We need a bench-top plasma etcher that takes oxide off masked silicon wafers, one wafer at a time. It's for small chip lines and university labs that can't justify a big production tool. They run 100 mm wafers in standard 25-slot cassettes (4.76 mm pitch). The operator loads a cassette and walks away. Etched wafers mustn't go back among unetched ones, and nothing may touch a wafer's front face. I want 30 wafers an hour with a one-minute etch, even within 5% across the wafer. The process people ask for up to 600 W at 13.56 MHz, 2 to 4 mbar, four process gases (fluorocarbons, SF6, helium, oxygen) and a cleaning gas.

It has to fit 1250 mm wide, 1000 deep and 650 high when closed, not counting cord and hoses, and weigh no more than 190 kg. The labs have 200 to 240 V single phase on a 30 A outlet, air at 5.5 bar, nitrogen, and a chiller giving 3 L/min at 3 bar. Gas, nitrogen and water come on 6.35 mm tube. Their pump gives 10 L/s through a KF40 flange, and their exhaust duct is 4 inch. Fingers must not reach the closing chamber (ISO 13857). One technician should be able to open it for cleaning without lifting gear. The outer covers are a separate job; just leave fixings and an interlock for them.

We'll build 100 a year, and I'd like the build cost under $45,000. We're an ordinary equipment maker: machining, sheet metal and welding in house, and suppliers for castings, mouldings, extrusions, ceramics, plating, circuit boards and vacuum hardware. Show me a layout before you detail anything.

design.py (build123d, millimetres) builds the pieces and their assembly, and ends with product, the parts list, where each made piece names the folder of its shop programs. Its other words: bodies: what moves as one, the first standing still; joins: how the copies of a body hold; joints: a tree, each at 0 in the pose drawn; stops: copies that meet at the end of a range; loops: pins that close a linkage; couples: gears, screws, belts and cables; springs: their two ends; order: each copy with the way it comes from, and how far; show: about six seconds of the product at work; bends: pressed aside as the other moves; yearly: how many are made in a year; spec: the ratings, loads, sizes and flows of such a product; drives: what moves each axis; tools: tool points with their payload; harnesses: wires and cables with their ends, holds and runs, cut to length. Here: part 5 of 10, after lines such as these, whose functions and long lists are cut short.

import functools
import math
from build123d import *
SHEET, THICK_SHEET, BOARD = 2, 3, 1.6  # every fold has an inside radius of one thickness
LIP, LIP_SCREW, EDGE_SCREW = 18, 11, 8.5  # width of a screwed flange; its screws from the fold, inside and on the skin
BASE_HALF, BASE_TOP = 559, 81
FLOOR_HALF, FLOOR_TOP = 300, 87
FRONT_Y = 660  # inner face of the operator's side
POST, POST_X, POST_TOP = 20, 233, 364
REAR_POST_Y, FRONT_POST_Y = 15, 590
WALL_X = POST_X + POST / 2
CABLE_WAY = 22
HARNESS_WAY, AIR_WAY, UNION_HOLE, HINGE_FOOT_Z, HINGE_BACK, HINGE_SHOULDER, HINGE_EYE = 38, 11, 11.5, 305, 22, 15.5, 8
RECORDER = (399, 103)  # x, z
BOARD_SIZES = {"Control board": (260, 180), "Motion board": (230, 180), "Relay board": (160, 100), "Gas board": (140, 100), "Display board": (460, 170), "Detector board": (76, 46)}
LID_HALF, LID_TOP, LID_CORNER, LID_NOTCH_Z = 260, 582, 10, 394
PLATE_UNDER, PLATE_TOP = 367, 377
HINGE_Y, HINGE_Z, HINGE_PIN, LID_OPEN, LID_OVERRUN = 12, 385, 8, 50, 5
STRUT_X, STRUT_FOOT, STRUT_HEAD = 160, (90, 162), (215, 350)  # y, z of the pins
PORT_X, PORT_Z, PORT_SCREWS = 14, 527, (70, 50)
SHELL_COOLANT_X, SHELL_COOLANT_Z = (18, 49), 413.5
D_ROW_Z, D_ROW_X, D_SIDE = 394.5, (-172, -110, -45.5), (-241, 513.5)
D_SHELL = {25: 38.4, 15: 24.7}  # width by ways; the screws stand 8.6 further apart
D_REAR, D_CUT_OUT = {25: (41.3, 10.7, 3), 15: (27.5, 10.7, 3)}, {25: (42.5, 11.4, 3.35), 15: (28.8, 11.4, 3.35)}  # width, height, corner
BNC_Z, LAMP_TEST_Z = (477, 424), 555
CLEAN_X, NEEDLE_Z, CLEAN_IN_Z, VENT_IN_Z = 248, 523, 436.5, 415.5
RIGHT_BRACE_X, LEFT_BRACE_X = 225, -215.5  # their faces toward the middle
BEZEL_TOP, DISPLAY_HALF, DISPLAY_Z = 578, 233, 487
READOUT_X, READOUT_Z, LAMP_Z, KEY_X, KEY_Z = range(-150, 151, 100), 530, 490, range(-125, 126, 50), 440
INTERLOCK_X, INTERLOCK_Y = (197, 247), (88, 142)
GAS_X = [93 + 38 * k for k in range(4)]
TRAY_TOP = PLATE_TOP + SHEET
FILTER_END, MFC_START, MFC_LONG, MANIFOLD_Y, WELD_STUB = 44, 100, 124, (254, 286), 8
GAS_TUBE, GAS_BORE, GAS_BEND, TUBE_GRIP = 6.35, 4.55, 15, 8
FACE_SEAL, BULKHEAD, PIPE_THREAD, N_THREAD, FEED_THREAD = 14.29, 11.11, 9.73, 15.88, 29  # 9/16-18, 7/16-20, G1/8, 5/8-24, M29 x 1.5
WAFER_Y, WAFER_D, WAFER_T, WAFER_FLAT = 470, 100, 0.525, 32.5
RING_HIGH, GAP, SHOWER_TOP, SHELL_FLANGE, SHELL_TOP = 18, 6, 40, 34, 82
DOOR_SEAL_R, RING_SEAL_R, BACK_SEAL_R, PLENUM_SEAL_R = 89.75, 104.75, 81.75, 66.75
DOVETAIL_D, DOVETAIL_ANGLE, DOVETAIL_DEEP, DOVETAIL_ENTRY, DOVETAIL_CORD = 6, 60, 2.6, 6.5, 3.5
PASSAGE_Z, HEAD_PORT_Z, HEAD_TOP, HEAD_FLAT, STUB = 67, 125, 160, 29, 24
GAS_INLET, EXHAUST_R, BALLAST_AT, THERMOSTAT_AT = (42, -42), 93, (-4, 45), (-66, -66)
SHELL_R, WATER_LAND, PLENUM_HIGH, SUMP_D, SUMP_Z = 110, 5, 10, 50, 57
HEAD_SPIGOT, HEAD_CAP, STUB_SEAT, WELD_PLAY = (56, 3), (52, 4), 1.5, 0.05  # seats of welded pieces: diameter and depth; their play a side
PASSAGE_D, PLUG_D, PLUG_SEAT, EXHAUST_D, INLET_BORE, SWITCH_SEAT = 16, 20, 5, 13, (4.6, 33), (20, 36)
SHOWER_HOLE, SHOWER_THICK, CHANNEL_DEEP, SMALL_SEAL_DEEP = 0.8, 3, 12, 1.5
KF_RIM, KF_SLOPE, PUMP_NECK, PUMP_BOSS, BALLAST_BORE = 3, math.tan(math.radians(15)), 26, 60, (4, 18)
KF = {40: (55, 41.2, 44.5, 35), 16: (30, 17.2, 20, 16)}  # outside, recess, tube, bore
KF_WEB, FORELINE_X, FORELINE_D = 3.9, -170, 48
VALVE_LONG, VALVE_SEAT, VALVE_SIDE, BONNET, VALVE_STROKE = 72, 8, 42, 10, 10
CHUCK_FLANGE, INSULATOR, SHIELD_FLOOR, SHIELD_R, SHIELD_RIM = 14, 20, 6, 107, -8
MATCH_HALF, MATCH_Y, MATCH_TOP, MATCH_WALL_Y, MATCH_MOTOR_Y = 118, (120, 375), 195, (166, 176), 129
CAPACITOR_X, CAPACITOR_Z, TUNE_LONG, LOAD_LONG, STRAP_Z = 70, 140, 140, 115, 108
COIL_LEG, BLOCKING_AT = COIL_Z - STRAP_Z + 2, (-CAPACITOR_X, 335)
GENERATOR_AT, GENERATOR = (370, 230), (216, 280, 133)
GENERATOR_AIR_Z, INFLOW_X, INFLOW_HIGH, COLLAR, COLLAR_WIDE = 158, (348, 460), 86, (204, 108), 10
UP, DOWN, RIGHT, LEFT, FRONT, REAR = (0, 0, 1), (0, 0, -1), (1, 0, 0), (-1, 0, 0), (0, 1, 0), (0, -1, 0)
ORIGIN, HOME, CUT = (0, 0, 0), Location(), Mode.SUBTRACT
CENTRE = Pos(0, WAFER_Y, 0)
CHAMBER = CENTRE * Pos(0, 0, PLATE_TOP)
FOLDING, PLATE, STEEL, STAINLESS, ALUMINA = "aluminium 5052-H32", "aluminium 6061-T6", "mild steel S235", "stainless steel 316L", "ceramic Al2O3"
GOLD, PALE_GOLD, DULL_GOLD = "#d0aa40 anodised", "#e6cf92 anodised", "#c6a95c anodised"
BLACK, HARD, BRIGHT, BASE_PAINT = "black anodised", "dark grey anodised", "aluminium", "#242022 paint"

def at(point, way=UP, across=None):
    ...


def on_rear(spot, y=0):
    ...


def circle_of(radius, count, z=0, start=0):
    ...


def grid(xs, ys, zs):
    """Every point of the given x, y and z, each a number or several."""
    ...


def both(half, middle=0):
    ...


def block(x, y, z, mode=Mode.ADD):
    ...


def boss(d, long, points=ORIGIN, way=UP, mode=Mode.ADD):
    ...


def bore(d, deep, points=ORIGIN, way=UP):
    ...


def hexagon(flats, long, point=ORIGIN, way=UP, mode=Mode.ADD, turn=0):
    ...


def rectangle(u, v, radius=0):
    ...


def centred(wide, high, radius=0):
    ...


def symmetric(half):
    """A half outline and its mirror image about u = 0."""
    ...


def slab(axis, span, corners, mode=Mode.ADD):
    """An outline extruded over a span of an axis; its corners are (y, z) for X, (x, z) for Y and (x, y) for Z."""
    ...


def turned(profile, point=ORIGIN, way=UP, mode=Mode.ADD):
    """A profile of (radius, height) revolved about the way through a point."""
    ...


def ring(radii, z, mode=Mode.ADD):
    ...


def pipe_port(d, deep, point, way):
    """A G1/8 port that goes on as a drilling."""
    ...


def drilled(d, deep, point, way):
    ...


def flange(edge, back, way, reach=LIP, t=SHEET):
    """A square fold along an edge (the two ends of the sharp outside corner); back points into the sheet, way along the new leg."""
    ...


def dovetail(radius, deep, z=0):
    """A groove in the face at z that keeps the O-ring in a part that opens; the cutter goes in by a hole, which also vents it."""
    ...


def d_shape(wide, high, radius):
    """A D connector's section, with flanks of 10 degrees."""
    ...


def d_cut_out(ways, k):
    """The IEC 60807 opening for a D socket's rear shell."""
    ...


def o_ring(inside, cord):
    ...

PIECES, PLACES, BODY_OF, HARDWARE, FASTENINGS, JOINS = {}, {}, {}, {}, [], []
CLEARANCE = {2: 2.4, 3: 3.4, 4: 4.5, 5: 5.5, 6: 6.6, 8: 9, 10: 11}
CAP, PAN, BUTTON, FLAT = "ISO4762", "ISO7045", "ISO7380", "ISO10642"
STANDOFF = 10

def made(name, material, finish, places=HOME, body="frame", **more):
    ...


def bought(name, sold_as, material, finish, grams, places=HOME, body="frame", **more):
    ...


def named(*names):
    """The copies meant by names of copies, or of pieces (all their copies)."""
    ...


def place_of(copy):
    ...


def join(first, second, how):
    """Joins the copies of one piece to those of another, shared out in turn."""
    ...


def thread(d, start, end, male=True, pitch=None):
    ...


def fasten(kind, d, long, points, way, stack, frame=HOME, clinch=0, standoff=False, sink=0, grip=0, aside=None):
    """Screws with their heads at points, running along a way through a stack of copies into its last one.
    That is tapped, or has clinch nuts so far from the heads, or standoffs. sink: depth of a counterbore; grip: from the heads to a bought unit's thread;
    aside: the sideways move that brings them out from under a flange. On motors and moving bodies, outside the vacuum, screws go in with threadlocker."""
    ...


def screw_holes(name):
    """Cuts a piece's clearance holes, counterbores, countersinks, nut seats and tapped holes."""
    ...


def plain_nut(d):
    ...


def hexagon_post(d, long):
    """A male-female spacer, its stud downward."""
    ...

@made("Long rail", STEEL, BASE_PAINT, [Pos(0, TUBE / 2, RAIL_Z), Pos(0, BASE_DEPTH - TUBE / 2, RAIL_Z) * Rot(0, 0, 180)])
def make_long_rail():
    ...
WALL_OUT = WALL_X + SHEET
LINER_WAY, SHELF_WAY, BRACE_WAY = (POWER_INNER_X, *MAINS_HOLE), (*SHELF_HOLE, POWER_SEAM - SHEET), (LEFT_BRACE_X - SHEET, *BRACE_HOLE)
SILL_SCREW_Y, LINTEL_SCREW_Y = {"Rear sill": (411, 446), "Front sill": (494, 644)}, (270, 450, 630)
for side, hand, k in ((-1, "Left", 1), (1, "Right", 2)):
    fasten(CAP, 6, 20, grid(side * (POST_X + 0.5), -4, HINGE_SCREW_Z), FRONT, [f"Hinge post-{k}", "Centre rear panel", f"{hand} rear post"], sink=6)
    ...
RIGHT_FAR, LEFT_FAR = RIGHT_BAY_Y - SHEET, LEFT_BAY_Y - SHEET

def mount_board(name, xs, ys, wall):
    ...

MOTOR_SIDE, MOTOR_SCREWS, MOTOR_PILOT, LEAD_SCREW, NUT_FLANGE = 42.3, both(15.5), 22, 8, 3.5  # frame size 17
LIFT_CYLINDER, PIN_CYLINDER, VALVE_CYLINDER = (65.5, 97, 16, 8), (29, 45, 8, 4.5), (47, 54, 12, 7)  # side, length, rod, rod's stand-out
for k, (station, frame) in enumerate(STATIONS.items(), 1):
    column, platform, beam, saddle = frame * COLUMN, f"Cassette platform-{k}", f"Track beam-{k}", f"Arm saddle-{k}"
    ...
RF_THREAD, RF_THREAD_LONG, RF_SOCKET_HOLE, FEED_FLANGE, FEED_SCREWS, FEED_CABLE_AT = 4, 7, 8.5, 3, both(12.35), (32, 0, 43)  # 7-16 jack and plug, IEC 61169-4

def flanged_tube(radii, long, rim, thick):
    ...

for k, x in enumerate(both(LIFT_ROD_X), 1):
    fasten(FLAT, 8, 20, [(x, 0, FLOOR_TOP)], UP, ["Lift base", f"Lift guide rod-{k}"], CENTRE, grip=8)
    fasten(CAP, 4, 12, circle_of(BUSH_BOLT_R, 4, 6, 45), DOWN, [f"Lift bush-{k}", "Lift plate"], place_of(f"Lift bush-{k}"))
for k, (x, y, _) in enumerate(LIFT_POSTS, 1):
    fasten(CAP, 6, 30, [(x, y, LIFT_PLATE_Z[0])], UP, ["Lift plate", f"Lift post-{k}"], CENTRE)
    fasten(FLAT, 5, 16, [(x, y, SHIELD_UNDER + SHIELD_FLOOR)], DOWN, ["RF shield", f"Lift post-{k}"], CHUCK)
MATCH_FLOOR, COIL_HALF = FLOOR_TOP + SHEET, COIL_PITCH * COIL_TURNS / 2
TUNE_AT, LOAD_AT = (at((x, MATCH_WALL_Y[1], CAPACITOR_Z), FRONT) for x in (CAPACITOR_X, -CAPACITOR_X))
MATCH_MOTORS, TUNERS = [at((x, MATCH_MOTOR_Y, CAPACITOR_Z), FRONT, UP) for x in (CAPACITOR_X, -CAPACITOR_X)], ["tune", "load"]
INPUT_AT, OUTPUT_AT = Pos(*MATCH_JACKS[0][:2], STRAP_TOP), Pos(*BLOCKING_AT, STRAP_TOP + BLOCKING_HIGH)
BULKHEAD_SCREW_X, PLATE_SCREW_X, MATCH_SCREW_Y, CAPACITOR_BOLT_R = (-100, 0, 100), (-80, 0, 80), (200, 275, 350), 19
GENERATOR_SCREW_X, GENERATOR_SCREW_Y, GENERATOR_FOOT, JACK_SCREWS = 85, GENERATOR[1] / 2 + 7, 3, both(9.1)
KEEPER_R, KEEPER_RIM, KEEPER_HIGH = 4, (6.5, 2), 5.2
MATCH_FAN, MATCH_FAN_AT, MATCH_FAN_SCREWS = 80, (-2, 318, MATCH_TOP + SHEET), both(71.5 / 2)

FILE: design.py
@made("Generator keeper", "stainless steel 304", "stainless", [PLACES["RF generator"][0] * Pos(x, GENERATOR_SCREW_Y, KEEPER_HIGH) for x in both(GENERATOR_SCREW_X)])
def make_generator_keeper():
    """It stays on the floor. The generator slides forward under its rim and against the collar, and is screwed at the rear."""
    with BuildPart() as piece:
        flanged_tube((CLEARANCE[5] / 2, KEEPER_R), KEEPER_HIGH, *KEEPER_RIM)
    return piece.part


@bought("Intake collar", "self-adhesive foam frame 204 x 108, 10 wide, 30 thick, drawn pressed", "PU foam", "dark grey rubber", 6, at((GENERATOR_AT[0], RIGHT_FAR, GENERATOR_AIR_Z), REAR))
def make_intake_collar():
    with BuildPart() as piece:
        span = (0, RIGHT_FAR - GENERATOR_AT[1] - GENERATOR[1] / 2)
        slab("Z", span, centred(*COLLAR))
        slab("Z", span, centred(*[size - 2 * COLLAR_WIDE for size in COLLAR]), CUT)
    return piece.part


@bought("Air valve block", "valve manifold with two 5/2 and one 5/3 exhaust-centre solenoid valve, 24 V 1 W a coil, unused ports plugged", "aluminium", "grey paint", 520, Pos(198, 215, FLOOR_TOP))
def make_air_valve_block():
    """The lift has the exhaust-centre valve: when the stop button, the lid switch or the cover interlock cuts the coils, the door loses its force and sinks on its throttle."""
    with BuildPart() as piece:
        block(both(22), both(48), (0, 20))
        for y in (-27, 9, 27):
            block(both(25), both(7.5, y), (20, 50))
        screw_holes("Air valve block")
    return piece.part


@bought("Air regulator", "air filter regulator G1/8, 0.5 to 8 bar, foot mounted", "aluminium", "grey paint", 260, Pos(198, 125, FLOOR_TOP))
def make_air_regulator():
    with BuildPart() as piece:
        block(both(20), both(32), (0, 3))
        block(both(20), both(20), (3, 48))
        turned([(0, 48), (15, 48), (14, 82, 3), (0, 82)])
        screw_holes("Air regulator")
    return piece.part


FLOW_AT, FLOW_BODY, FLOW_HALF = at((WALL_X, 170, 150), LEFT, UP), (26, 52, 20), 40


@bought("Flow switch", "in-line water flow switch, reed closes above 1 l/min, 24 V 0.5 A, 100 C, push-in ports for 6.35 tube", "brass", "nickel", 190, FLOW_AT)
def make_flow_switch():
    """In the lower electrode's return, so that a stopped chiller, a kink or a hose that has come off all take the RF permit away."""
    with BuildPart() as piece:
        wide, long, high = FLOW_BODY
        block(both(wide / 2), both(long / 2), (0, high))
        boss(13, 2 * FLOW_HALF, (0, -FLOW_HALF, high / 2), FRONT)
        bore(GAS_BORE, 2 * FLOW_HALF, (0, -FLOW_HALF, high / 2), FRONT)
        bore(GAS_TUBE, TUBE_GRIP, grid(0, (-FLOW_HALF, FLOW_HALF - TUBE_GRIP), high / 2), FRONT)
        screw_holes("Flow switch")
    return piece.part


fasten(PAN, 4, 6, grid(both(106), 145, MATCH_FLOOR) + grid(both(100), 355, MATCH_FLOOR), DOWN, ["Match tray", "Floor plate"])
fasten(FLAT, 3, 8, grid(BULKHEAD_SCREW_X, sum(MATCH_WALL_Y) / 2, FLOOR_TOP), UP, ["Match tray", "Match bulkhead"])
fasten(FLAT, 3, 8, grid(PLATE_SCREW_X, MATCH_MOTOR_Y + 4, FLOOR_TOP), UP, ["Match tray", "Match motor plate"])
fasten(PAN, 4, 8, grid(BULKHEAD_SCREW_X, sum(MATCH_WALL_Y) / 2, MATCH_TOP + SHEET), DOWN, ["Match cover", "Match bulkhead"])
fasten(PAN, 4, 6, [(*BLOCKING_AT, STRAP_Z)], UP, ["Load strap", "Blocking capacitor"], grip=SHEET)
fasten(PAN, 4, 10, [(0, 0, -SHEET)], UP, ["Tune strap", "Input post"], INPUT_AT)
mount_board("Detector board", both(33), both(18), "Match cover")
join("Current pick-up", "Detector board", "glue")
for k, (name, side, frame, long) in enumerate((("Tune", 1, TUNE_AT, TUNE_LONG), ("Load", -1, LOAD_AT, LOAD_LONG)), 1):
    fasten(PAN, 4, 8, grid(side * (MATCH_HALF + SHEET), MATCH_SCREW_Y, FLOOR_TOP + LIP_SCREW), (-side, 0, 0), ["Match cover", "Match tray"], clinch=4)
    fasten(CAP, 4, 16, circle_of(CAPACITOR_BOLT_R, 3, -10, 90), UP, ["Match bulkhead", f"{name} capacitor"], frame, grip=10)
    fasten(PAN, 6, 8, [(0, 0, long + SHEET)], DOWN, [f"{name} strap", f"{name} capacitor"], frame, grip=SHEET)
    fasten(CAP, 3, 12, grid(MOTOR_SCREWS, MOTOR_SCREWS, 8), DOWN, ["Match motor plate", f"Match motor-{k}"], MATCH_MOTORS[k - 1], grip=8)
    join("Match coil", f"{name} strap", "solder")  # silver brazed by torch
fasten(PAN, 3, 6, grid(JACK_SCREWS, JACK_SCREWS, 2), DOWN, ["N jack", "Match cover"], place_of("N jack-1"), clinch=4)
for jack, host, nuts in (("Feed jack-1", "Match cover", FEED_FLANGE + SHEET), ("Feed jack-2", "RF shield", 0)):
    fasten(CAP, 3, 8, grid(FEED_SCREWS, FEED_SCREWS, FEED_FLANGE), DOWN, [jack, host], place_of(jack), clinch=nuts)
fasten(PAN, 4, 30, grid(MATCH_FAN_SCREWS, MATCH_FAN_SCREWS, 25), DOWN, ["Match fan", "Match cover"], place_of("Match fan-1"), clinch=27)
fasten(CAP, 4, 25, [(side * 8, side * 18, FLOW_BODY[2]) for side in (1, -1)], DOWN, ["Flow switch", "Right side wall"], FLOW_AT, clinch=FLOW_BODY[2] + SHEET)
join("Position sensor", "Match motor", "glue")  # by its own adhesive base
join("Intake collar", "Right far wall", "glue")
for k, (x, under, rear, front) in enumerate(((-GENERATOR_SCREW_X, ["Floor plate"], 8, 10), (GENERATOR_SCREW_X, ["Generator spacer", "Base deck"], 16, 16)), 1):
    fasten(CAP, 5, rear, [(x, -GENERATOR_SCREW_Y, GENERATOR_FOOT)], DOWN, ["RF generator", *under], place_of("RF generator-1"))
    fasten(CAP, 5, front, [ORIGIN], DOWN, [f"Generator keeper-{k}", *under], place_of(f"Generator keeper-{k}"))
fasten(CAP, 4, 25, grid(0, both(42), 20), DOWN, ["Air valve block", "Floor plate"], PLACES["Air valve block"][0])
fasten(PAN, 4, 8, grid(0, both(26), 3), DOWN, ["Air regulator", "Floor plate"], PLACES["Air regulator"][0])

# ---------------------------------------------------------------- lid
LUG_X = (WALL_OUT - 1, LID_HALF)
GAS_COVER_X, GAS_COVER_Z = (73.5, 233.5), (445.5, 573.5)  # its screws
BEZEL_Y = FRONT_Y - 10
MFC_AT = [Pos(x, MFC_START + MFC_LONG / 2, TRAY_TOP) for x in GAS_X]
MFC_SCREWS = [(9, -34.5, -SHEET), (-9, 34.5, -SHEET)]  # MFC foot
GAS_WINDOW_X, GAS_WINDOW_Z, JACK_HOLE, SPARE_HOLE, SPARE_X = (69, 80), (438, 564), 9.7, 13, -206
COVER_PIN_HOLE, COVER_PIN_AT, PORT_NOTCH, PORT_WASHER = 3, (-44, 576), (7, 33.5), (6.4, 16, 1.6)
HANDLE_SPAN, HANDLE_Z = 120, 402
FRAME_BORE, HINGE_NOTCH_Y, BRACE_FOOT_Y, BRACE_LOW, PANE, PANE_Z = 250, 34, (56, 210), 402, (390, 80), 513
READOUT, LAMP_WINDOW, KEY_HOLE = (72, 26), (372, 16), 13
LID_FOOT_X, BRACE_SCREW_Y, BRACE_SCREW_Z, BEZEL_SCREW_X, CHASSIS_SCREW_X, CHASSIS_SCREW_Z = (-208, -140, -78, -5), (70, 195), (541, 572), range(-240, 241, 160), both(208), (392, 470, 548)


@made("Frame plate", PLATE, DULL_GOLD, body="lid")
def make_frame_plate():
    """The lid's floor, bored for the lower electrode and notched for the hinge posts.
    It is masked on both faces out to the shell's rim: shell and contact fingers bear on bare metal, which carries the RF return."""
    with BuildPart() as piece:
        notch, thick = (POST_X - POST / 2 - 0.5, LUG_X[0]), PLATE_TOP - PLATE_UNDER
        slab("Z", (PLATE_UNDER, PLATE_TOP), symmetric([(notch[0], 3), (notch[0], HINGE_NOTCH_Y, 4), (notch[1], HINGE_NOTCH_Y, 4), (notch[1], 3), (LID_HALF, 3), (LID_HALF, FRONT_Y)]))
        bore(FRAME_BORE, thick, (0, WAFER_Y, PLATE_UNDER))
        bore(CLEARANCE[8], thick, grid(both(POST_X), FRONT_POST_Y, PLATE_UNDER))
        bore(CABLE_WAY, thick, (*BALLAST_AT, PLATE_UNDER))
        bore(11, thick, [(*tuple((mfc * Pos(p)).position)[:2], PLATE_UNDER) for mfc in MFC_AT for p in MFC_SCREWS])  # room for screw heads under the gas tray
        screw_holes("Frame plate")
    return piece.part


@made("Hinge lug", PLATE, GOLD, [Pos(x, HINGE_Y, HINGE_Z) for x in both(sum(LUG_X) / 2)], "lid")
def make_hinge_lug():
    with BuildPart() as piece:
        block(both(8), (-8.5, 40), both(HINGE_Z - PLATE_TOP))
        bore(HINGE_PIN - 0.02, 16, (-8, 0, 0), RIGHT)
        screw_holes("Hinge lug")
    return piece.part


@bought("Hinge pin", "ISO2338 8x35", "stainless steel 304", "stainless", 14, [at((s * LID_HALF, HINGE_Y, HINGE_Z), (-s, 0, 0)) for s in (-1, 1)], "lid")
def make_hinge_pin():
    with BuildPart() as piece:
        boss(HINGE_PIN, 35)
    return piece.part


@made("Upper rear panel", FOLDING, PALE_GOLD, body="lid")
def make_upper_rear_panel():
    with BuildPart() as piece:
        span, notch, window, (sill, lintel) = (0, THICK_SHEET), POST_X - POST / 2 - 2, GAS_WINDOW_X, GAS_WINDOW_Z
        slab("Y", span, [(-notch, PLATE_TOP), (window[0], PLATE_TOP), (window[0], sill), (window[1], sill), (window[1], lintel, 4), (notch + 1, lintel, 4), (notch + 1, LID_NOTCH_Z), (LID_HALF, LID_NOTCH_Z),
                         (LID_HALF, LID_TOP, LID_CORNER), (-LID_HALF, LID_TOP, LID_CORNER), (-LID_HALF, LID_NOTCH_Z), (-notch, LID_NOTCH_Z)])
        flange(grid((-notch, window[0]), 0, PLATE_TOP), UP, FRONT, 36, THICK_SHEET)
        bore(PUMP_BOSS + 1, THICK_SHEET, (PORT_X, 0, PORT_Z), FRONT)
        bore(UNION_HOLE, THICK_SHEET, grid(SHELL_COOLANT_X, 0, SHELL_COOLANT_Z) + grid(CLEAN_X, 0, (CLEAN_IN_Z, VENT_IN_Z, NEEDLE_Z)), FRONT)
        bore(JACK_HOLE, THICK_SHEET, grid(D_SIDE[0], 0, (*BNC_Z, LAMP_TEST_Z)), FRONT)
        bore(SPARE_HOLE, THICK_SHEET, (SPARE_X, 0, D_ROW_Z), FRONT)  # spare
        bore(COVER_PIN_HOLE, THICK_SHEET, on_rear(COVER_PIN_AT), FRONT)  # for the top cover's pin
        block(both(PORT_NOTCH[0] / 2, PORT_X), span, (PORT_Z, PORT_Z + PORT_NOTCH[1]), CUT)
        for ways, k in PLUGGED:
            d_cut_out(ways, k)
        screw_holes("Upper rear panel")
    return piece.part


@made("Gas cover", FOLDING, "#f0dca0 anodised", body="lid")
def make_gas_cover():
    with BuildPart() as piece:
        left, waist, ear, low = 67.5, 228, 240, 439
        slab("Y", (-SHEET, 0), [(left, low), (ear, low), (ear, low + 14, 2), (waist, low + 14, 2), (waist, LID_TOP - 15, 2), (ear, LID_TOP - 15, 2), (ear, LID_TOP), (left, LID_TOP)])
        screw_holes("Gas cover")
    return piece.part


def brace(x, side, reach):
    """Ties the rear panel to the frame plate"""
    near, far = BRACE_FOOT_Y
    slab("X", (x, x + side * SHEET), [(THICK_SHEET, BRACE_LOW), (near, BRACE_LOW), (near, PLATE_TOP), (far, PLATE_TOP), (far, 520), (160, 568), (40, 568), (20, LID_TOP - 2), (THICK_SHEET, LID_TOP - 2)])
    flange(grid(x, THICK_SHEET, (BRACE_LOW, LID_TOP - 2)), FRONT, (side, 0, 0), reach)
    flange(grid(x, BRACE_FOOT_Y, PLATE_TOP), UP, (side, 0, 0))


@made("Right brace", FOLDING, GOLD, body="lid")
def make_right_brace():
    with BuildPart() as piece:
        brace(RIGHT_BRACE_X, 1, 14)
        screw_holes("Right brace")
    return piece.part


@made("Left brace", FOLDING, GOLD, body="lid")
def make_left_brace():
    with BuildPart() as piece:
        brace(LEFT_BRACE_X, -1, 16)
        bore(CABLE_WAY, SHEET, BRACE_WAY, RIGHT)
        screw_holes("Left brace")
    return piece.part


@made("Interlock bracket", FOLDING, GOLD, body="lid")
def make_interlock_bracket():
    with BuildPart() as piece:
        (left, right), (near, far) = INTERLOCK_X, INTERLOCK_Y
        slab("Y", (near, near + SHEET), [(left, 526), (RIGHT_BRACE_X, 526), (RIGHT_BRACE_X, 569), (right, 569), (right, LID_TOP), (left, LID_TOP)])
        flange(grid(INTERLOCK_X, near, LID_TOP), DOWN, FRONT, far - near)
        flange(grid(RIGHT_BRACE_X, near, (526, 554)), LEFT, FRONT)
        bore(9, SHEET, (left + 12, far - 18, LID_TOP), DOWN)
        screw_holes("Interlock bracket")
    return piece.part


@bought("Cover interlock", "plunger interlock switch with pull-to-reset, 250 V 10 A", "PA6", "white plastic", 22, Pos(INTERLOCK_X[0] + 12, INTERLOCK_Y[1] - 18, LID_TOP - SHEET), "lid")
def make_cover_interlock():
    with BuildPart() as piece:
        block(both(7), both(16), (-26, 0))
        boss(8, 5)
        screw_holes("Cover interlock")
    return piece.part


def d_outline(ways, grow):
    return symmetric([(D_SHELL[ways] / 2 - 1.4 + grow, -4 - grow, 2), (D_SHELL[ways] / 2 + grow, 4 + grow, 2)])


def d_socket(ways):
    slab("Z", (0, 1), rectangle(both(D_SHELL[ways] / 2 + 7.3), both(6.3), 1))
    slab("Z", (-9, 7), d_outline(ways, 0))
    slab("Z", (-4.5, 0), d_shape(*D_REAR[ways]))


def d_plug(ways):
    slab("Z", (1.5, 13), d_outline(ways, 0.8))
    slab("Z", (7, 8), rectangle(both(D_SHELL[ways] / 2 + 7.3), both(6.3), 3))
    slab("Z", (1.5, 7), d_outline(ways, -0.01), CUT)
    bore(3.1, 1, d_ears(ways, 7))


D25_AT = [at((x, 0, D_ROW_Z), REAR) for x in D_ROW_X[::2]]
D15_AT = [at((D_ROW_X[1], 0, D_ROW_Z), REAR), at(on_rear(D_SIDE), REAR, UP)]
JACKS_AT = [at((D_SIDE[0], 0, z), REAR) for z in (*BNC_Z, LAMP_TEST_Z)]


@bought("D socket 25", "D-sub panel socket 25-way", "steel DC01", "#8a7a50 paint", 12, D25_AT, "lid")
def make_d_socket_25():
    with BuildPart() as piece:
        d_socket(25)
        screw_holes("D socket 25")
    return piece.part


@bought("D socket 15", "D-sub panel socket 15-way", "steel DC01", "#2e2622 paint", 8, [*D15_AT, at(on_rear(RECORDER), REAR, UP)], ["lid", "lid", "frame"])
def make_d_socket_15():
    with BuildPart() as piece:
        d_socket(15)
        screw_holes("D socket 15")
    return piece.part


@bought("D plug 25", "D-sub crimp plug 25-way", "steel DC01", "#7a6c50 paint", 12, D25_AT, "lid")
def make_d_plug_25():
    with BuildPart() as piece:
        d_plug(25)
    return piece.part


@bought("D plug 15", "D-sub crimp plug 15-way", "steel DC01", "#7a6c50 paint", 8, D15_AT, "lid")
def make_d_plug_15():
    with BuildPart() as piece:
        d_plug(15)
    return piece.part


def d_ears(ways, z):
    return grid(both(D_SHELL[ways] / 2 + 4.3), 0, z)


PLUGGED = [(ways, k) for ways in D_SHELL for k in (1, 2)]


@bought("Jack post", "male-female hexagon standoff M3 x 6 + 6", "brass", "nickel", 1.3, [place_of(f"D socket {ways}-{k}") * Pos(ear) for ways, k in PLUGGED for ear in d_ears(ways, 1)], "lid", threads=[thread(3, 0, -6)])
def make_jack_post():
    """Holds a socket to the panel, and takes its plug's screw."""
    with BuildPart() as piece:
        hexagon_post(3, 6)
        screw_holes("Jack post")
    return piece.part


@bought("Socket nut", "ISO4032 M3", "stainless steel 304", "stainless", 0.4, [place_of("D socket 15-3") * at(ear, DOWN, FRONT) for ear in d_ears(15, -SHEET)])
def make_socket_nut():
    with BuildPart() as piece:
        plain_nut(3)
    return piece.part


@bought("BNC jack", "BNC bulkhead jack, 3/8-32", "brass", "nickel", 9, JACKS_AT[:2], "lid", threads=[thread(9.5, 0, -10, pitch=0.8)])
def make_bnc_jack():
    with BuildPart() as piece:
        turned([(0, -14), (1, -14), (1, -10), (4.75, -10), (4.75, 0), (6.3, 0), (6.3, 2), (4.8, 2), (4.8, 13), (4.1, 13), (4.1, 5), (0, 5)])
    return piece.part


@bought("Lamp test button", "miniature push button, 3/8-32 bush, 1 NO", "brass", "nickel", 7, JACKS_AT[2], "lid", threads=[thread(9.5, 0, -10, pitch=0.8)])
def make_lamp_test_button():
    with BuildPart() as piece:
        turned([(0, -20), (4, -20), (4, -10), (4.75, -10), (4.75, 0), (5.5, 0), (5.5, 2), (2.5, 2), (2.5, 7, 1), (0, 7)])
    return piece.part


@bought("Jack nut", "panel nut 3/8-32", "brass", "nickel", 1.5, [p * Pos(0, 0, -THICK_SHEET - 2.5) for p in JACKS_AT], "lid", threads=[thread(9.5, 0, 2.5, False, 0.8)])
def make_jack_nut():
    with BuildPart() as piece:
        hexagon(12.7, 2.5)
        bore(9.5, 2.5)
    return piece.part


def display_windows(span):
    """Four read-outs, a row of state lamps and six keys"""
    for x in READOUT_X:
        slab("Y", span, rectangle(both(READOUT[0] / 2, x), both(READOUT[1] / 2, READOUT_Z), 4), CUT)
    slab("Y", span, rectangle(both(LAMP_WINDOW[0] / 2), both(LAMP_WINDOW[1] / 2, LAMP_Z), 4), CUT)
    bore(KEY_HOLE, span[1] - span[0], grid(KEY_X, span[0], KEY_Z), FRONT)


@made("Display bezel", PLATE, BLACK, body="lid")
def make_display_bezel():
    with BuildPart() as piece:
        slab("Y", (BEZEL_Y, FRONT_Y), symmetric([(LID_HALF, PLATE_TOP), (LID_HALF, BEZEL_TOP, LID_CORNER + 2)]))
        display_windows((BEZEL_Y, FRONT_Y))
        slab("Y", (FRONT_Y - SHEET, FRONT_Y), rectangle(both(PANE[0] / 2 + 0.2), both(PANE[1] / 2 + 0.2, PANE_Z), 5), CUT)
        screw_holes("Display bezel")
    return piece.part


@made("Display pane", "acrylic", "clear red", at((0, FRONT_Y - SHEET, PANE_Z), FRONT), "lid")
def make_display_pane():
    with BuildPart() as piece:
        slab("Z", (0, SHEET), centred(*PANE, 5))
    return piece.part


@bought("Lid handle", "bow handle 10 x 120 x 40, tapped M5", "aluminium", BLACK, 38, at((0, FRONT_Y, HANDLE_Z), FRONT), "lid")
def make_lid_handle():
    """Keeps the hand away from the closing edges"""
    with BuildPart() as piece:
        left, right = both(HANDLE_SPAN / 2)
        with BuildLine(Plane.XZ):
            FilletPolyline((left, 0), (left, 35), (right, 35), (right, 0), radius=15)
        with BuildSketch():
            with Locations((left, 0)):
                Circle(5)
        sweep()
        screw_holes("Lid handle")
    return piece.part


@made("Display chassis", FOLDING, BRIGHT, body="lid")
def make_display_chassis():
    with BuildPart() as piece:
        block(both(DISPLAY_HALF), (BEZEL_Y - SHEET, BEZEL_Y), (PLATE_TOP + 5, BEZEL_TOP - 1))
        flange(grid(both(DISPLAY_HALF), BEZEL_Y, BEZEL_TOP - 1), DOWN, REAR, 32)
        display_windows((BEZEL_Y - SHEET, BEZEL_Y))
        screw_holes("Display chassis")
    return piece.part


@made("Display board", "FR4", "#1c3a20 plastic", at((0, BEZEL_Y - STANDOFF, DISPLAY_Z), REAR), "lid")
def make_display_board():
    with BuildPart() as piece:
        slab("Z", (0, BOARD), centred(*BOARD_SIZES["Display board"], 2))
        screw_holes("Display board")
    return piece.part


KEY_UNIT, KEYS_AT = "board key switch 12 x 12, 1 NO, 50 mA, with tall round cap", [at(p, FRONT) for p in grid(KEY_X, BEZEL_Y - STANDOFF, KEY_Z)]


@bought("Key switch", KEY_UNIT, "PBT-GF30", "light grey plastic", 2.5, KEYS_AT, "lid")
def make_key_switch():
    with BuildPart() as piece:
        block(both(6), both(6), (0, 3.5))
        turned([(0, 3.5), (3.5, 3.5), (3.5, 5), (6, 5), (6, 23, 1), (0, 23)])
    return piece.part


@made("Gas board", "FR4", "green", at((LEFT_BRACE_X - SHEET + STANDOFF, 130, 455), RIGHT), "lid")
def make_gas_board():
    """Interface to the flow controllers, valves and gauge"""
    with BuildPart() as piece:
        slab("Z", (0, BOARD), centred(*BOARD_SIZES["Gas board"], 2))
        screw_holes("Gas board")
    return piece.part


@bought("Lid screw", "knurled hand screw M8 x 22, head 30", "stainless steel 303", "stainless", 55, [Pos(x, FRONT_POST_Y, PLATE_TOP) for x in both(POST_X)], ["left lid screw", "right lid screw"], threads=[thread(8, 0, -22)])
def make_lid_screw():
    with BuildPart() as piece:
        turned([(0, -22), (4, -22), (4, 0), (8, 0), (8, 12), (15, 12), (15, 18, 1), (0, 18)])
    return piece.part


# Gas springs, rod downward
STRUT_UNIT, HANDS = "gas spring 350 N, 215 to 365 between eyes of 6, damped, with a lock at full length", ("left", "right")
STRUT_WAY = Vector(0, STRUT_HEAD[0] - STRUT_FOOT[0], STRUT_HEAD[1] - STRUT_FOOT[1]).normalized()
STRUT_SHUT, STRUT_OPEN = (math.dist(STRUT_FOOT, tuple((Pos(0, HINGE_Y, HINGE_Z) * Rot(turn, 0, 0) * Pos(0, STRUT_HEAD[0] - HINGE_Y, STRUT_HEAD[1] - HINGE_Z)).position)[1:]) for turn in (0, LID_OPEN))
STRUT_GLAND = 180  # from the tube's eye; the piston meets it with the lid open


def strut_eye():
    boss(12, 6, (-3, 0, 0), RIGHT)
    block(both(3), both(4), (0, 16))
    bore(6.1, 6, (-3, 0, 0), RIGHT)


@bought("Gas spring rod", STRUT_UNIT, "steel", "chrome", 45, [at((x, *STRUT_FOOT), STRUT_WAY) for x in both(STRUT_X)], [f"{h} strut rod" for h in HANDS])
def make_gas_spring_rod():
    with BuildPart() as piece:
        strut_eye()
        boss(5.9, STRUT_OPEN - STRUT_GLAND - 16, (0, 0, 16))
        boss(11.9, 6, (0, 0, STRUT_OPEN - STRUT_GLAND))
    return piece.part


@bought("Gas spring tube", STRUT_UNIT, "steel", "black paint", 85, [at((x, *STRUT_HEAD), -STRUT_WAY) for x in both(STRUT_X)], [f"{h} strut tube" for h in HANDS])
def make_gas_spring_tube():
    with BuildPart() as piece:
        strut_eye()
        turned([(0, 16), (7.5, 16), (7.5, 196), (3, 196), (3, STRUT_GLAND), (6, STRUT_GLAND), (6, 20), (0, 20)])
    return piece.part


@made("Strut foot", PLATE, BRIGHT, [Pos(x + 9.5, *STRUT_FOOT) for x in both(STRUT_X)])
def make_strut_foot():
    with BuildPart() as piece:
        slab("X", both(6), symmetric([(22, FLOOR_TOP - STRUT_FOOT[1]), (8, 8, 6)]))
        bore(5, 12, (-6, 0, 0), RIGHT)
        screw_holes("Strut foot")
    return piece.part


@made("Strut lug", PLATE, BRIGHT, [Pos(x + 9.5, *STRUT_HEAD) for x in both(STRUT_X)], "lid")
def make_strut_lug():
    with BuildPart() as piece:
        slab("X", both(6), symmetric([(20, PLATE_UNDER - STRUT_HEAD[1]), (20, 2), (6, -8, 4)]))
        bore(5, 12, (-6, 0, 0), RIGHT)
        screw_holes("Strut lug")
    return piece.part


@bought("Strut pin", "shoulder screw 6 x 7, M5", "stainless steel 303", "stainless", 6, [at((x + 3.5, *p), LEFT) for p in (STRUT_FOOT, STRUT_HEAD) for x in both(STRUT_X)], ["frame", "frame", "lid", "lid"], threads=[thread(5, 0, -9.5)])
def make_strut_pin():
    with BuildPart() as piece:
        turned([(0, -9.5), (2.5, -9.5), (2.5, 0), (3, 0), (3, 7), (5, 7), (5, 11.5), (0, 11.5)])
        hexagon(3, 2.5, (0, 0, 11.5), DOWN, CUT)
    return piece.part


mount_board("Display board", range(-190, 191, 95), both(66), "Display chassis")
join("Key switch", "Display board", "solder")
mount_board("Gas board", both(64), both(44), "Left brace")
fasten(PAN, 4, 8, grid(LID_FOOT_X, 27, PLATE_TOP + THICK_SHEET), DOWN, ["Upper rear panel", "Frame plate"])
fasten(PAN, 4, 8, grid(LEFT_BRACE_X - 10, 0, BRACE_SCREW_Z), FRONT, ["Upper rear panel", "Left brace"], clinch=5)
fasten(PAN, 4, 10, grid(GAS_COVER_X[1], -SHEET, GAS_COVER_Z), FRONT, ["Gas cover", "Upper rear panel", "Right brace"], clinch=7)
fasten(PAN, 4, 8, grid(GAS_COVER_X[0], -SHEET, GAS_COVER_Z), FRONT, ["Gas cover", "Upper rear panel"], clinch=5)
fasten(PAN, 4, 10, grid(RIGHT_BRACE_X + LIP_SCREW, BRACE_SCREW_Y, TRAY_TOP), DOWN, ["Right brace", "Frame plate"])
fasten(PAN, 4, 10, grid(LEFT_BRACE_X - LIP_SCREW, BRACE_SCREW_Y, TRAY_TOP), DOWN, ["Left brace", "Frame plate"])
fasten(PAN, 3, 6, grid(RIGHT_BRACE_X + SHEET, INTERLOCK_Y[0] + LIP_SCREW, (533, 547)), LEFT, ["Right brace", "Interlock bracket"], clinch=4)
fasten(FLAT, 3, 8, grid(0, both(11), SHEET), DOWN, ["Interlock bracket", "Cover interlock"], PLACES["Cover interlock"][0], grip=SHEET)
fasten(FLAT, 5, 20, grid(BEZEL_SCREW_X, BEZEL_Y + 4, PLATE_UNDER), UP, ["Frame plate", "Display bezel"])
fasten(FLAT, 5, 20, grid(both(HANDLE_SPAN / 2), BEZEL_Y, HANDLE_Z), FRONT, ["Display bezel", "Lid handle"], grip=FRONT_Y - BEZEL_Y)
fasten(PAN, 4, 6, grid(CHASSIS_SCREW_X, BEZEL_Y - SHEET, CHASSIS_SCREW_Z), FRONT, ["Display chassis", "Display bezel"])
for k in (1, 2):
    fasten(CAP, 5, 25, grid(0, (16, 32), 8), DOWN, [f"Hinge lug-{k}", "Frame plate"], place_of(f"Hinge lug-{k}"))
    fasten(FLAT, 5, 20, grid(0, both(12), PLATE_TOP - STRUT_HEAD[1]), DOWN, ["Frame plate", f"Strut lug-{k}"], place_of(f"Strut lug-{k}"))
    fasten(FLAT, 5, 16, grid(0, both(12), BASE_TOP - STRUT_FOOT[1]), UP, ["Floor plate", f"Strut foot-{k}"], place_of(f"Strut foot-{k}"))
for lintel in named("Slot lintel"):
    fasten(FLAT, 5, 16, grid(0, LINTEL_SCREW_Y, PLATE_TOP), DOWN, ["Frame plate", lintel], place_of(lintel))
jack_posts = iter(named("Jack post"))
for ways, k in PLUGGED:
    socket = f"D socket {ways}-{k}"
    fasten(None, 3, 6, d_ears(ways, 1), DOWN, [socket, "Upper rear panel"], place_of(socket))
    for ear in d_ears(ways, 8):
        fasten(PAN, 3, 4, [ear], DOWN, [f"D plug {ways}-{k}", next(jack_posts)], place_of(socket), grip=1)
for ear, socket_nut in zip(d_ears(15, 1), named("Socket nut")):
    fasten(PAN, 3, 6, [ear], DOWN, ["D socket 15-3", "Bay rear panel", socket_nut], place_of("D socket 15-3"))
join("Hinge pin", "Hinge lug", "press")
join("Display pane", "Display bezel", "glue")

# ---------------------------------------------------------------- chamber
JACKET_R, JACKET_WALL, JACKET_TOP, FLANGE_R, PLENUM_R = 120, 7, 56, 145, 62
SHOWER_R, SHOWER_RIM_R, SHOWER_BACK_R, SHOWER_RECESS, RING_CHANNEL = 100, 94, 86, 110, 8
OUTLET_HOLE, OUTLET_R, OUTLETS, INLET_PITCH, INLET_RINGS = 3.3, 90, 60, 10, 5
ISOLATION_R, ISOLATION_STEP, RETAINER_R, FINGER_RING_R, FINGER_RING, FINGER_T = (82, 104, 110), 8, 123, 138, 3, 0.2
FINGERS, FINGER_ARC, FINGER_TIP_R, FINGER_SLIT, SKIRT_GAP = 10, 75, 103, (24, 1.5), 1.5  # in each of two arcs
SHELL_SEALS = [(RING_SEAL_R, RING_HIGH), (BACK_SEAL_R, SHOWER_TOP), (PLENUM_SEAL_R, SHOWER_TOP)]
CHAMBER_BOLTS, SHELL_BOLT_R, RETAINER_BOLT_R, FINGER_BOLT_R = 8, 136, 117, 131.5
SHOWER_BOLT_R, SHOWER_RIM_GAP, SIGHT_HOLE, SIGHT_Z, SIGHT_NOTCH = 74.25, 0.2, 3, 23, 10
SHOWER_BOLTS = circle_of(SHOWER_BOLT_R, 1, SHELL_TOP, 17.5) + circle_of(SHOWER_BOLT_R, CHAMBER_BOLTS, SHELL_TOP, 22.5)[1:]  # one stands off the pitch, so that the notch meets the sight hole
JACKET_PORTS = [CHAMBER * Rot(0, 0, turn) * at((JACKET_R + JACKET_WALL, 0, (SHELL_FLANGE + JACKET_TOP) / 2), RIGHT) for turn in (180, 0)]


@made("Chamber shell", PLATE, BRIGHT, CHAMBER, "lid")
def make_chamber_shell():
    with BuildPart() as piece:
        seat, recess = SHOWER_R + 0.2, RETAINER_R + 1
        turned([(0, SHOWER_TOP + PLENUM_HIGH), (PLENUM_R, SHOWER_TOP + PLENUM_HIGH), (PLENUM_R, SHOWER_TOP), (seat, SHOWER_TOP), (seat, RING_HIGH), (recess, RING_HIGH), (recess, 0),
                (FLANGE_R, 0), (FLANGE_R, SHELL_FLANGE), (JACKET_R, SHELL_FLANGE), (JACKET_R, JACKET_TOP), (SHELL_R, JACKET_TOP), (SHELL_R, SHELL_TOP), (SUMP_D / 2, SHELL_TOP), (SUMP_D / 2, SUMP_Z), (0, SUMP_Z)])
        ring((SHELL_R, JACKET_R), (SHELL_FLANGE + WATER_LAND, JACKET_TOP - WATER_LAND), CUT)  # water runs both ways round
        bore(*HEAD_SPIGOT, (0, 0, SHELL_TOP), DOWN)
        for radius, level in SHELL_SEALS:
            dovetail(radius, DOVETAIL_DEEP, level)
        for way in (RIGHT, FRONT, LEFT, REAR):  # exhaust passages, with a seat for the plug
            bore(PASSAGE_D, SHELL_R, (0, 0, PASSAGE_Z), way)
            drilled(PLUG_D, PLUG_SEAT + 1, Vector(way) * (SHELL_R + 1) + (0, 0, PASSAGE_Z), tuple(-Vector(way)))
        bore(EXHAUST_D, PASSAGE_Z - SHOWER_TOP, circle_of(EXHAUST_R, 4, SHOWER_TOP))
        bore(PIPE_THREAD, SHELL_TOP - PASSAGE_Z, (0, -EXHAUST_R, SHELL_TOP), DOWN)  # for the relief valve
        pipe_port(SIGHT_HOLE, FLANGE_R - SHOWER_R + 1, (0, -FLANGE_R, SIGHT_Z), FRONT)  # the endpoint cell looks across the gap, 4.5 over the wafer
        pipe_port(*INLET_BORE, (*GAS_INLET, SHELL_TOP), DOWN)
        screw_holes("Chamber shell")
    return piece.part


@made("Water jacket", PLATE, BRIGHT, CHAMBER, "lid")
def make_water_jacket():
    with BuildPart() as piece:
        ring((JACKET_R + WELD_PLAY, JACKET_R + JACKET_WALL), (SHELL_FLANGE, JACKET_TOP))
        bore(PIPE_THREAD, 2 * JACKET_R + 20, (-JACKET_R - 10, 0, (SHELL_FLANGE + JACKET_TOP) / 2), RIGHT)
    return piece.part


@made("Passage plug", PLATE, BRIGHT, [CHAMBER * Rot(0, 0, 90 * k) * at((SHELL_R - PLUG_SEAT, 0, PASSAGE_Z), RIGHT) for k in range(4)], "lid")
def make_passage_plug():
    with BuildPart() as piece:
        boss(PLUG_D - 0.05, 4)
    return piece.part


@made("Upper electrode", PLATE, HARD, CHAMBER, "lid")
def make_upper_electrode():
    """Gas comes down through the middle and goes up through the 60 holes near the rim.
    Its back stays bare, and is bolted to the cooled, earthed shell between two seals, which keep the screws out of the vacuum."""
    with BuildPart() as piece:
        face, back, rim = RING_HIGH + GAP, SHOWER_TOP - RING_CHANNEL, RING_HIGH + SHOWER_RIM_GAP
        turned([(0, face), (SHOWER_RIM_R, face), (SHOWER_RIM_R, rim), (SHOWER_R, rim), (SHOWER_R, back), (SHOWER_BACK_R, back), (SHOWER_BACK_R, SHOWER_TOP), (0, SHOWER_TOP)])
        block(both(SIGHT_NOTCH / 2), (-SHOWER_R, -OUTLET_R), (rim, face), CUT)
        bore(OUTLET_HOLE, back - face, circle_of(OUTLET_R, OUTLETS, face))
        inlets = [(0, 0, face)] + [p for k in range(1, INLET_RINGS + 1) for p in circle_of(INLET_PITCH * k, 6 * k, face)]
        bore(SHOWER_HOLE, SHOWER_THICK, inlets)
        bore(SHOWER_RECESS, SHOWER_TOP - face, (0, 0, face + SHOWER_THICK))
        screw_holes("Upper electrode")
    return piece.part

@made("Isolation ring", ALUMINA, "#efe9da ceramic", CHAMBER, "lid")
def make_isolation_ring():
    with BuildPart() as piece:
        inside, step, rim = ISOLATION_R
        turned([(inside, 0.5), (inside + 0.5, 0), (step, 0), (step, ISOLATION_STEP), (rim, ISOLATION_STEP), (rim, RING_HIGH), (inside + 0.5, RING_HIGH), (inside, RING_HIGH - 0.5)])
    return piece.part


@made("Retaining ring", PLATE, BRIGHT, CHAMBER, "lid")
def make_retaining_ring():
    with BuildPart() as piece:
        inside, step, top = ISOLATION_R[1] + 0.5, ISOLATION_R[2] + 0.3, RING_HIGH - 0.1  # it bears on the isolation ring, not on the shell
        turned([(inside, 1), (RETAINER_R, 1), (RETAINER_R, top), (step, top), (step, ISOLATION_STEP), (inside, ISOLATION_STEP)])
        screw_holes("Retaining ring")
    return piece.part


@bought("Ring seal", "ORING 206x3.5", "rubber FKM", "black rubber", 12, CHAMBER * Pos(0, 0, RING_HIGH + DOVETAIL_DEEP / 2), "lid")
def make_ring_seal():
    with BuildPart() as piece:
        o_ring(206, DOVETAIL_CORD)
    return piece.part


@bought("Plenum seal", "ORING 130x3.5", "rubber FKM", "black rubber", 7.5, CHAMBER * Pos(0, 0, SHOWER_TOP + DOVETAIL_DEEP / 2), "lid")
def make_plenum_seal():
    with BuildPart() as piece:
        o_ring(130, DOVETAIL_CORD)
    return piece.part


@bought("Back seal", "ORING 160x3.5", "rubber FKM", "black rubber", 9, CHAMBER * Pos(0, 0, SHOWER_TOP + DOVETAIL_DEEP / 2), "lid")
def make_back_seal():
    with BuildPart() as piece:
        o_ring(160, DOVETAIL_CORD)
    return piece.part


@made("Finger ring", PLATE, BRIGHT, CENTRE * Pos(0, 0, PLATE_UNDER), "lid")
def make_finger_ring():
    """Clamps the contact fingers under the frame plate's bore."""
    with BuildPart() as piece:
        ring((SHIELD_R + 12, FINGER_RING_R), (-FINGER_RING - FINGER_T, -FINGER_T))
        screw_holes("Finger ring")
    return piece.part


@made("Contact fingers", "phosphor bronze", "silver", CENTRE * Pos(0, 0, PLATE_UNDER - FINGER_T), "lid", flexible=True)
def make_contact_fingers():
    """They lead the RF back from the lid to the shield, whose nickelled rim lifts them by 2.2 as the door shuts: about 1 N and 0.5 A each.
    They stand before and behind the wafers' path; over it the foil is a skirt that touches nothing."""
    with BuildPart() as piece:
        spread = FINGER_RING_R / math.tan(math.radians(FINGER_ARC / 2))
        with BuildSketch(mode=Mode.PRIVATE) as path:
            with PolarLocations(0, 2):
                Polygon((0, 0), (FINGER_RING_R, -spread), (FINGER_RING_R, spread), align=None)
            Circle(SHIELD_R + SKIRT_GAP, mode=Mode.INTERSECT)
        with BuildSketch():
            Circle(FINGER_RING_R)
            Circle(FINGER_TIP_R, mode=CUT)
            add(path.sketch, mode=CUT)
            for middle in both(90):
                with PolarLocations((FRAME_BORE - FINGER_SLIT[0]) / 2, FINGERS + 1, middle - FINGER_ARC / 2, FINGER_ARC, endpoint=True):
                    Rectangle(*FINGER_SLIT, mode=CUT)
        extrude(amount=FINGER_T)
        screw_holes("Contact fingers")
    return piece.part


fasten(CAP, 6, 35, circle_of(SHELL_BOLT_R, CHAMBER_BOLTS, SHELL_FLANGE - 8, 22.5), DOWN, ["Chamber shell", "Frame plate"], CHAMBER, sink=8)
fasten(CAP, 5, 50, SHOWER_BOLTS, DOWN, ["Chamber shell", "Upper electrode"], CHAMBER)
fasten(CAP, 5, 20, circle_of(RETAINER_BOLT_R, CHAMBER_BOLTS, 6.5, 22.5), UP, ["Retaining ring", "Chamber shell"], CHAMBER, sink=5.5)
fasten(FLAT, 3, 8, circle_of(FINGER_BOLT_R, CHAMBER_BOLTS, PLATE_UNDER - FINGER_RING - FINGER_T), UP, ["Finger ring", "Contact fingers", "Frame plate"], CENTRE)
fasten(None, 4, 6, [(*THERMOSTAT_AT, SHELL_TOP)], DOWN, ["Chamber shell"], CHAMBER)
join("Water jacket", "Chamber shell", "weld")
join("Passage plug", "Chamber shell", "weld")

VALVE = at((PORT_X, THICK_SHEET, PORT_Z), FRONT)
VALVE_UNIT, POPPET = "short air cylinder, bore 32, stroke 10, spring extended, through rod tapped M8", 6
POPPET_NOSE, NOSE_FLATS = (9, 5), 7  # the poppet is held by its nose while the rod is turned by its tail: no torque goes through the bellows
POPPET_SEAL_R, BONNET_GROOVE, BALLAST_PORT = 20.25, both(1.35, 29.5), (BALLAST_AT[0] - PORT_X, 33, BALLAST_AT[1] - THICK_SHEET)
HEAD_R, VALVE_HALF, VALVE_BORE, PUMP_FACE, POPPET_R, STEM_R, VALVE_BELLOWS_R, FORELINE_BEND, FORELINE_NECK = 38, 33, 54, 30, 25, 6, (12.5, 19), 85, 20
SPRING_D, SPRING_WIRE, SPRING_FREE, SPRING_RECESS, SPRING_SPIGOT, BREATHER = 22, 2.5, 80, 2, 4, (3, 1)
PORT_X_SCREWS, PORT_Z_SCREWS = (both(pitch / 2) for pitch in PORT_SCREWS)
SPRING_FITTED = VALVE_LONG + SPRING_RECESS - VALVE_SEAT - POPPET
VALVE_DRIVE = VALVE * at((0, 0, VALVE_LONG + BONNET + VALVE_CYLINDER[1]), DOWN)
STUBS = [at((-HEAD_FLAT, THICK_SHEET + VALVE_SIDE, PORT_Z), LEFT), CHAMBER * at((-HEAD_FLAT, 0, HEAD_PORT_Z), LEFT)]
GAUGE_STUB, GAUGE_VALVE = CHAMBER * at((HEAD_FLAT, 0, HEAD_PORT_Z), RIGHT), 60
KF40_JOINTS = [stub * Pos(0, 0, STUB + KF_WEB / 2) for stub in STUBS]
KF40_CLAMPS = [KF40_JOINTS[0], KF40_JOINTS[1] * Rot(0, 0, -90)]
KF16_JOINTS = [GAUGE_STUB * Pos(0, 0, STUB + KF_WEB / 2 + k * (GAUGE_VALVE + KF_WEB)) for k in (0, 1)]


def kf_flange(size, long, point=ORIGIN, way=UP):
    """A KF flange with its face at a point and its tube along a way."""
    outside, recess, tube, inside = (d / 2 for d in KF[size])
    back = KF_RIM + (outside - tube) * KF_SLOPE
    turned([(inside, 2.5), (recess, 2.5), (recess, 0), (outside, 0), (outside, KF_RIM), (tube, back), (tube, long), (inside, long)], point, way)


def kf_ring(size):
    outside, recess, _, inside = (d / 2 for d in KF[size])
    ring((inside, recess - 0.1), both(KF_WEB / 2 + 2))
    ring((inside, outside - 1), both(KF_WEB / 2))


def kf_clamp(size, side):
    """One half of a hinged clamp; the swing bolt and its wing nut go with the half toward +y."""
    outside, _, tube, _ = (d / 2 for d in KF[size])
    groove = [(r, KF_WEB / 2 + 3 + (outside - r) * math.tan(math.radians(15))) for r in (outside + 2, tube + 1.25)]
    half = [*groove, (tube + 1.25, 8), (outside + 7.5, 8)]
    turned(half + [(r, -z) for r, z in half[::-1]])
    block((-outside - 14, -outside - 5), both(6), both(8))  # hinge
    block((outside + 5, outside + 19), both(9), both(8))  # lugs
    boss(10, 10, (outside + 14, 9, 0), FRONT)
    block(both(1.5, outside + 14), (15, 26), both(13))
    block(both(60), (0, -60 * side), both(15), CUT)


@made("Exhaust head", PLATE, BRIGHT, CHAMBER, "lid")
def make_exhaust_head():
    """Its spigot is welded to the shell from inside, through the open top; outside it is only stitched."""
    with BuildPart() as piece:
        spigot, foot = HEAD_SPIGOT[0] / 2 - WELD_PLAY, SHELL_TOP - HEAD_SPIGOT[1]
        turned([(SUMP_D / 2, foot), (spigot, foot), (spigot, SHELL_TOP), (HEAD_R, SHELL_TOP), (HEAD_R, HEAD_TOP - 2), (HEAD_R - 2, HEAD_TOP), (SUMP_D / 2, HEAD_TOP)])
        bore(*HEAD_CAP, (0, 0, HEAD_TOP), DOWN)
        for side, size in ((-1, 40), (1, 16)):
            block((side * HEAD_FLAT, side * 40), both(30), (HEAD_PORT_Z - 28, HEAD_TOP), CUT)
            bore(KF[size][3], HEAD_FLAT, (0, 0, HEAD_PORT_Z), (side, 0, 0))
            bore(KF[size][2] + 2 * WELD_PLAY, STUB_SEAT, (side * HEAD_FLAT, 0, HEAD_PORT_Z), (-side, 0, 0))
            bore(PIPE_THREAD, 40, (0, 0, HEAD_PORT_Z), (0, side, 0))
            bore(SWITCH_SEAT[0], 3, (0, side * SWITCH_SEAT[1], HEAD_PORT_Z), (0, side, 0))
    return piece.part


@made("Head cap", PLATE, BRIGHT, CHAMBER * Pos(0, 0, HEAD_TOP - HEAD_CAP[1]), "lid")
def make_head_cap():
    """Bevelled to a root of 1, so that its weld goes right through."""
    with BuildPart() as piece:
        boss(HEAD_CAP[0] - 2 * WELD_PLAY, HEAD_CAP[1])
        chamfer(piece.edges().sort_by(Axis.Z)[-1], HEAD_CAP[1] - 1)
    return piece.part


def pressure_switch():
    turned([(0, -7), (PIPE_THREAD / 2, -7), (PIPE_THREAD / 2, 0), (8, 0), (8, 8), (14, 8), (14, 45, 3), (0, 45)])


@bought("Atmosphere switch", "differential pressure switch G1/8, closes within 5 mbar of the room's pressure, 24 V 1 A", STAINLESS, "stainless", 70, CHAMBER * at((0, SWITCH_SEAT[1], HEAD_PORT_Z), FRONT), "lid", threads=[thread(PIPE_THREAD, 0, -7)])
def make_atmosphere_switch():
    """Ends the venting and frees the lift, with 13 N left on the door."""
    with BuildPart() as piece:
        pressure_switch()
    return piece.part


@bought("Vacuum switch", "absolute vacuum switch G1/8, closes under 10 mbar, 24 V 1 A", STAINLESS, "stainless", 70, CHAMBER * at((0, -SWITCH_SEAT[1], HEAD_PORT_Z), REAR), "lid", threads=[thread(PIPE_THREAD, 0, -7)])
def make_vacuum_switch():
    """Permits gas and RF within the gauge's range only."""
    with BuildPart() as piece:
        pressure_switch()
    return piece.part


@bought("Relief valve", "vacuum-tight relief valve G1/8 with O-ring, opens at 25 mbar over the room's pressure", STAINLESS, "stainless", 28, CHAMBER * Pos(0, -EXHAUST_R, SHELL_TOP), "lid", threads=[thread(PIPE_THREAD, 0, -6)])
def make_relief_valve():
    """The vent gas can push on the door with no more than 63 N."""
    with BuildPart() as piece:
        turned([(0, -6), (PIPE_THREAD / 2, -6), (PIPE_THREAD / 2, 0), (7, 0), (7, 22, 2), (0, 22)])
        hexagon(16, 8)
    return piece.part


@bought("Shell thermostat", "bimetal thermostat with stud M4 and leads, opens at 95 C, 24 V 1 A", "brass", "nickel", 9, CHAMBER * Pos(*THERMOSTAT_AT, SHELL_TOP), "lid", threads=[thread(4, 0, -6)])
def make_shell_thermostat():
    with BuildPart() as piece:
        turned([(0, -6), (2, -6), (2, 0), (7.5, 0), (7.5, 14, 1), (0, 14)])
        hexagon(16, 4)
    return piece.part


@bought("Endpoint cell", "filtered photodiode behind a sapphire window, R1/8 with thread sealant, with its coax", STAINLESS, "stainless", 55, CHAMBER * at((0, -FLANGE_R, SIGHT_Z), REAR), "lid", threads=[thread(PIPE_THREAD, 0, -6)])
def make_endpoint_cell():
    with BuildPart() as piece:
        turned([(0, -6), (PIPE_THREAD / 2, -6), (PIPE_THREAD / 2, 0), (9, 0), (9, 32, 2), (0, 32)])
        hexagon(19, 8)
    return piece.part
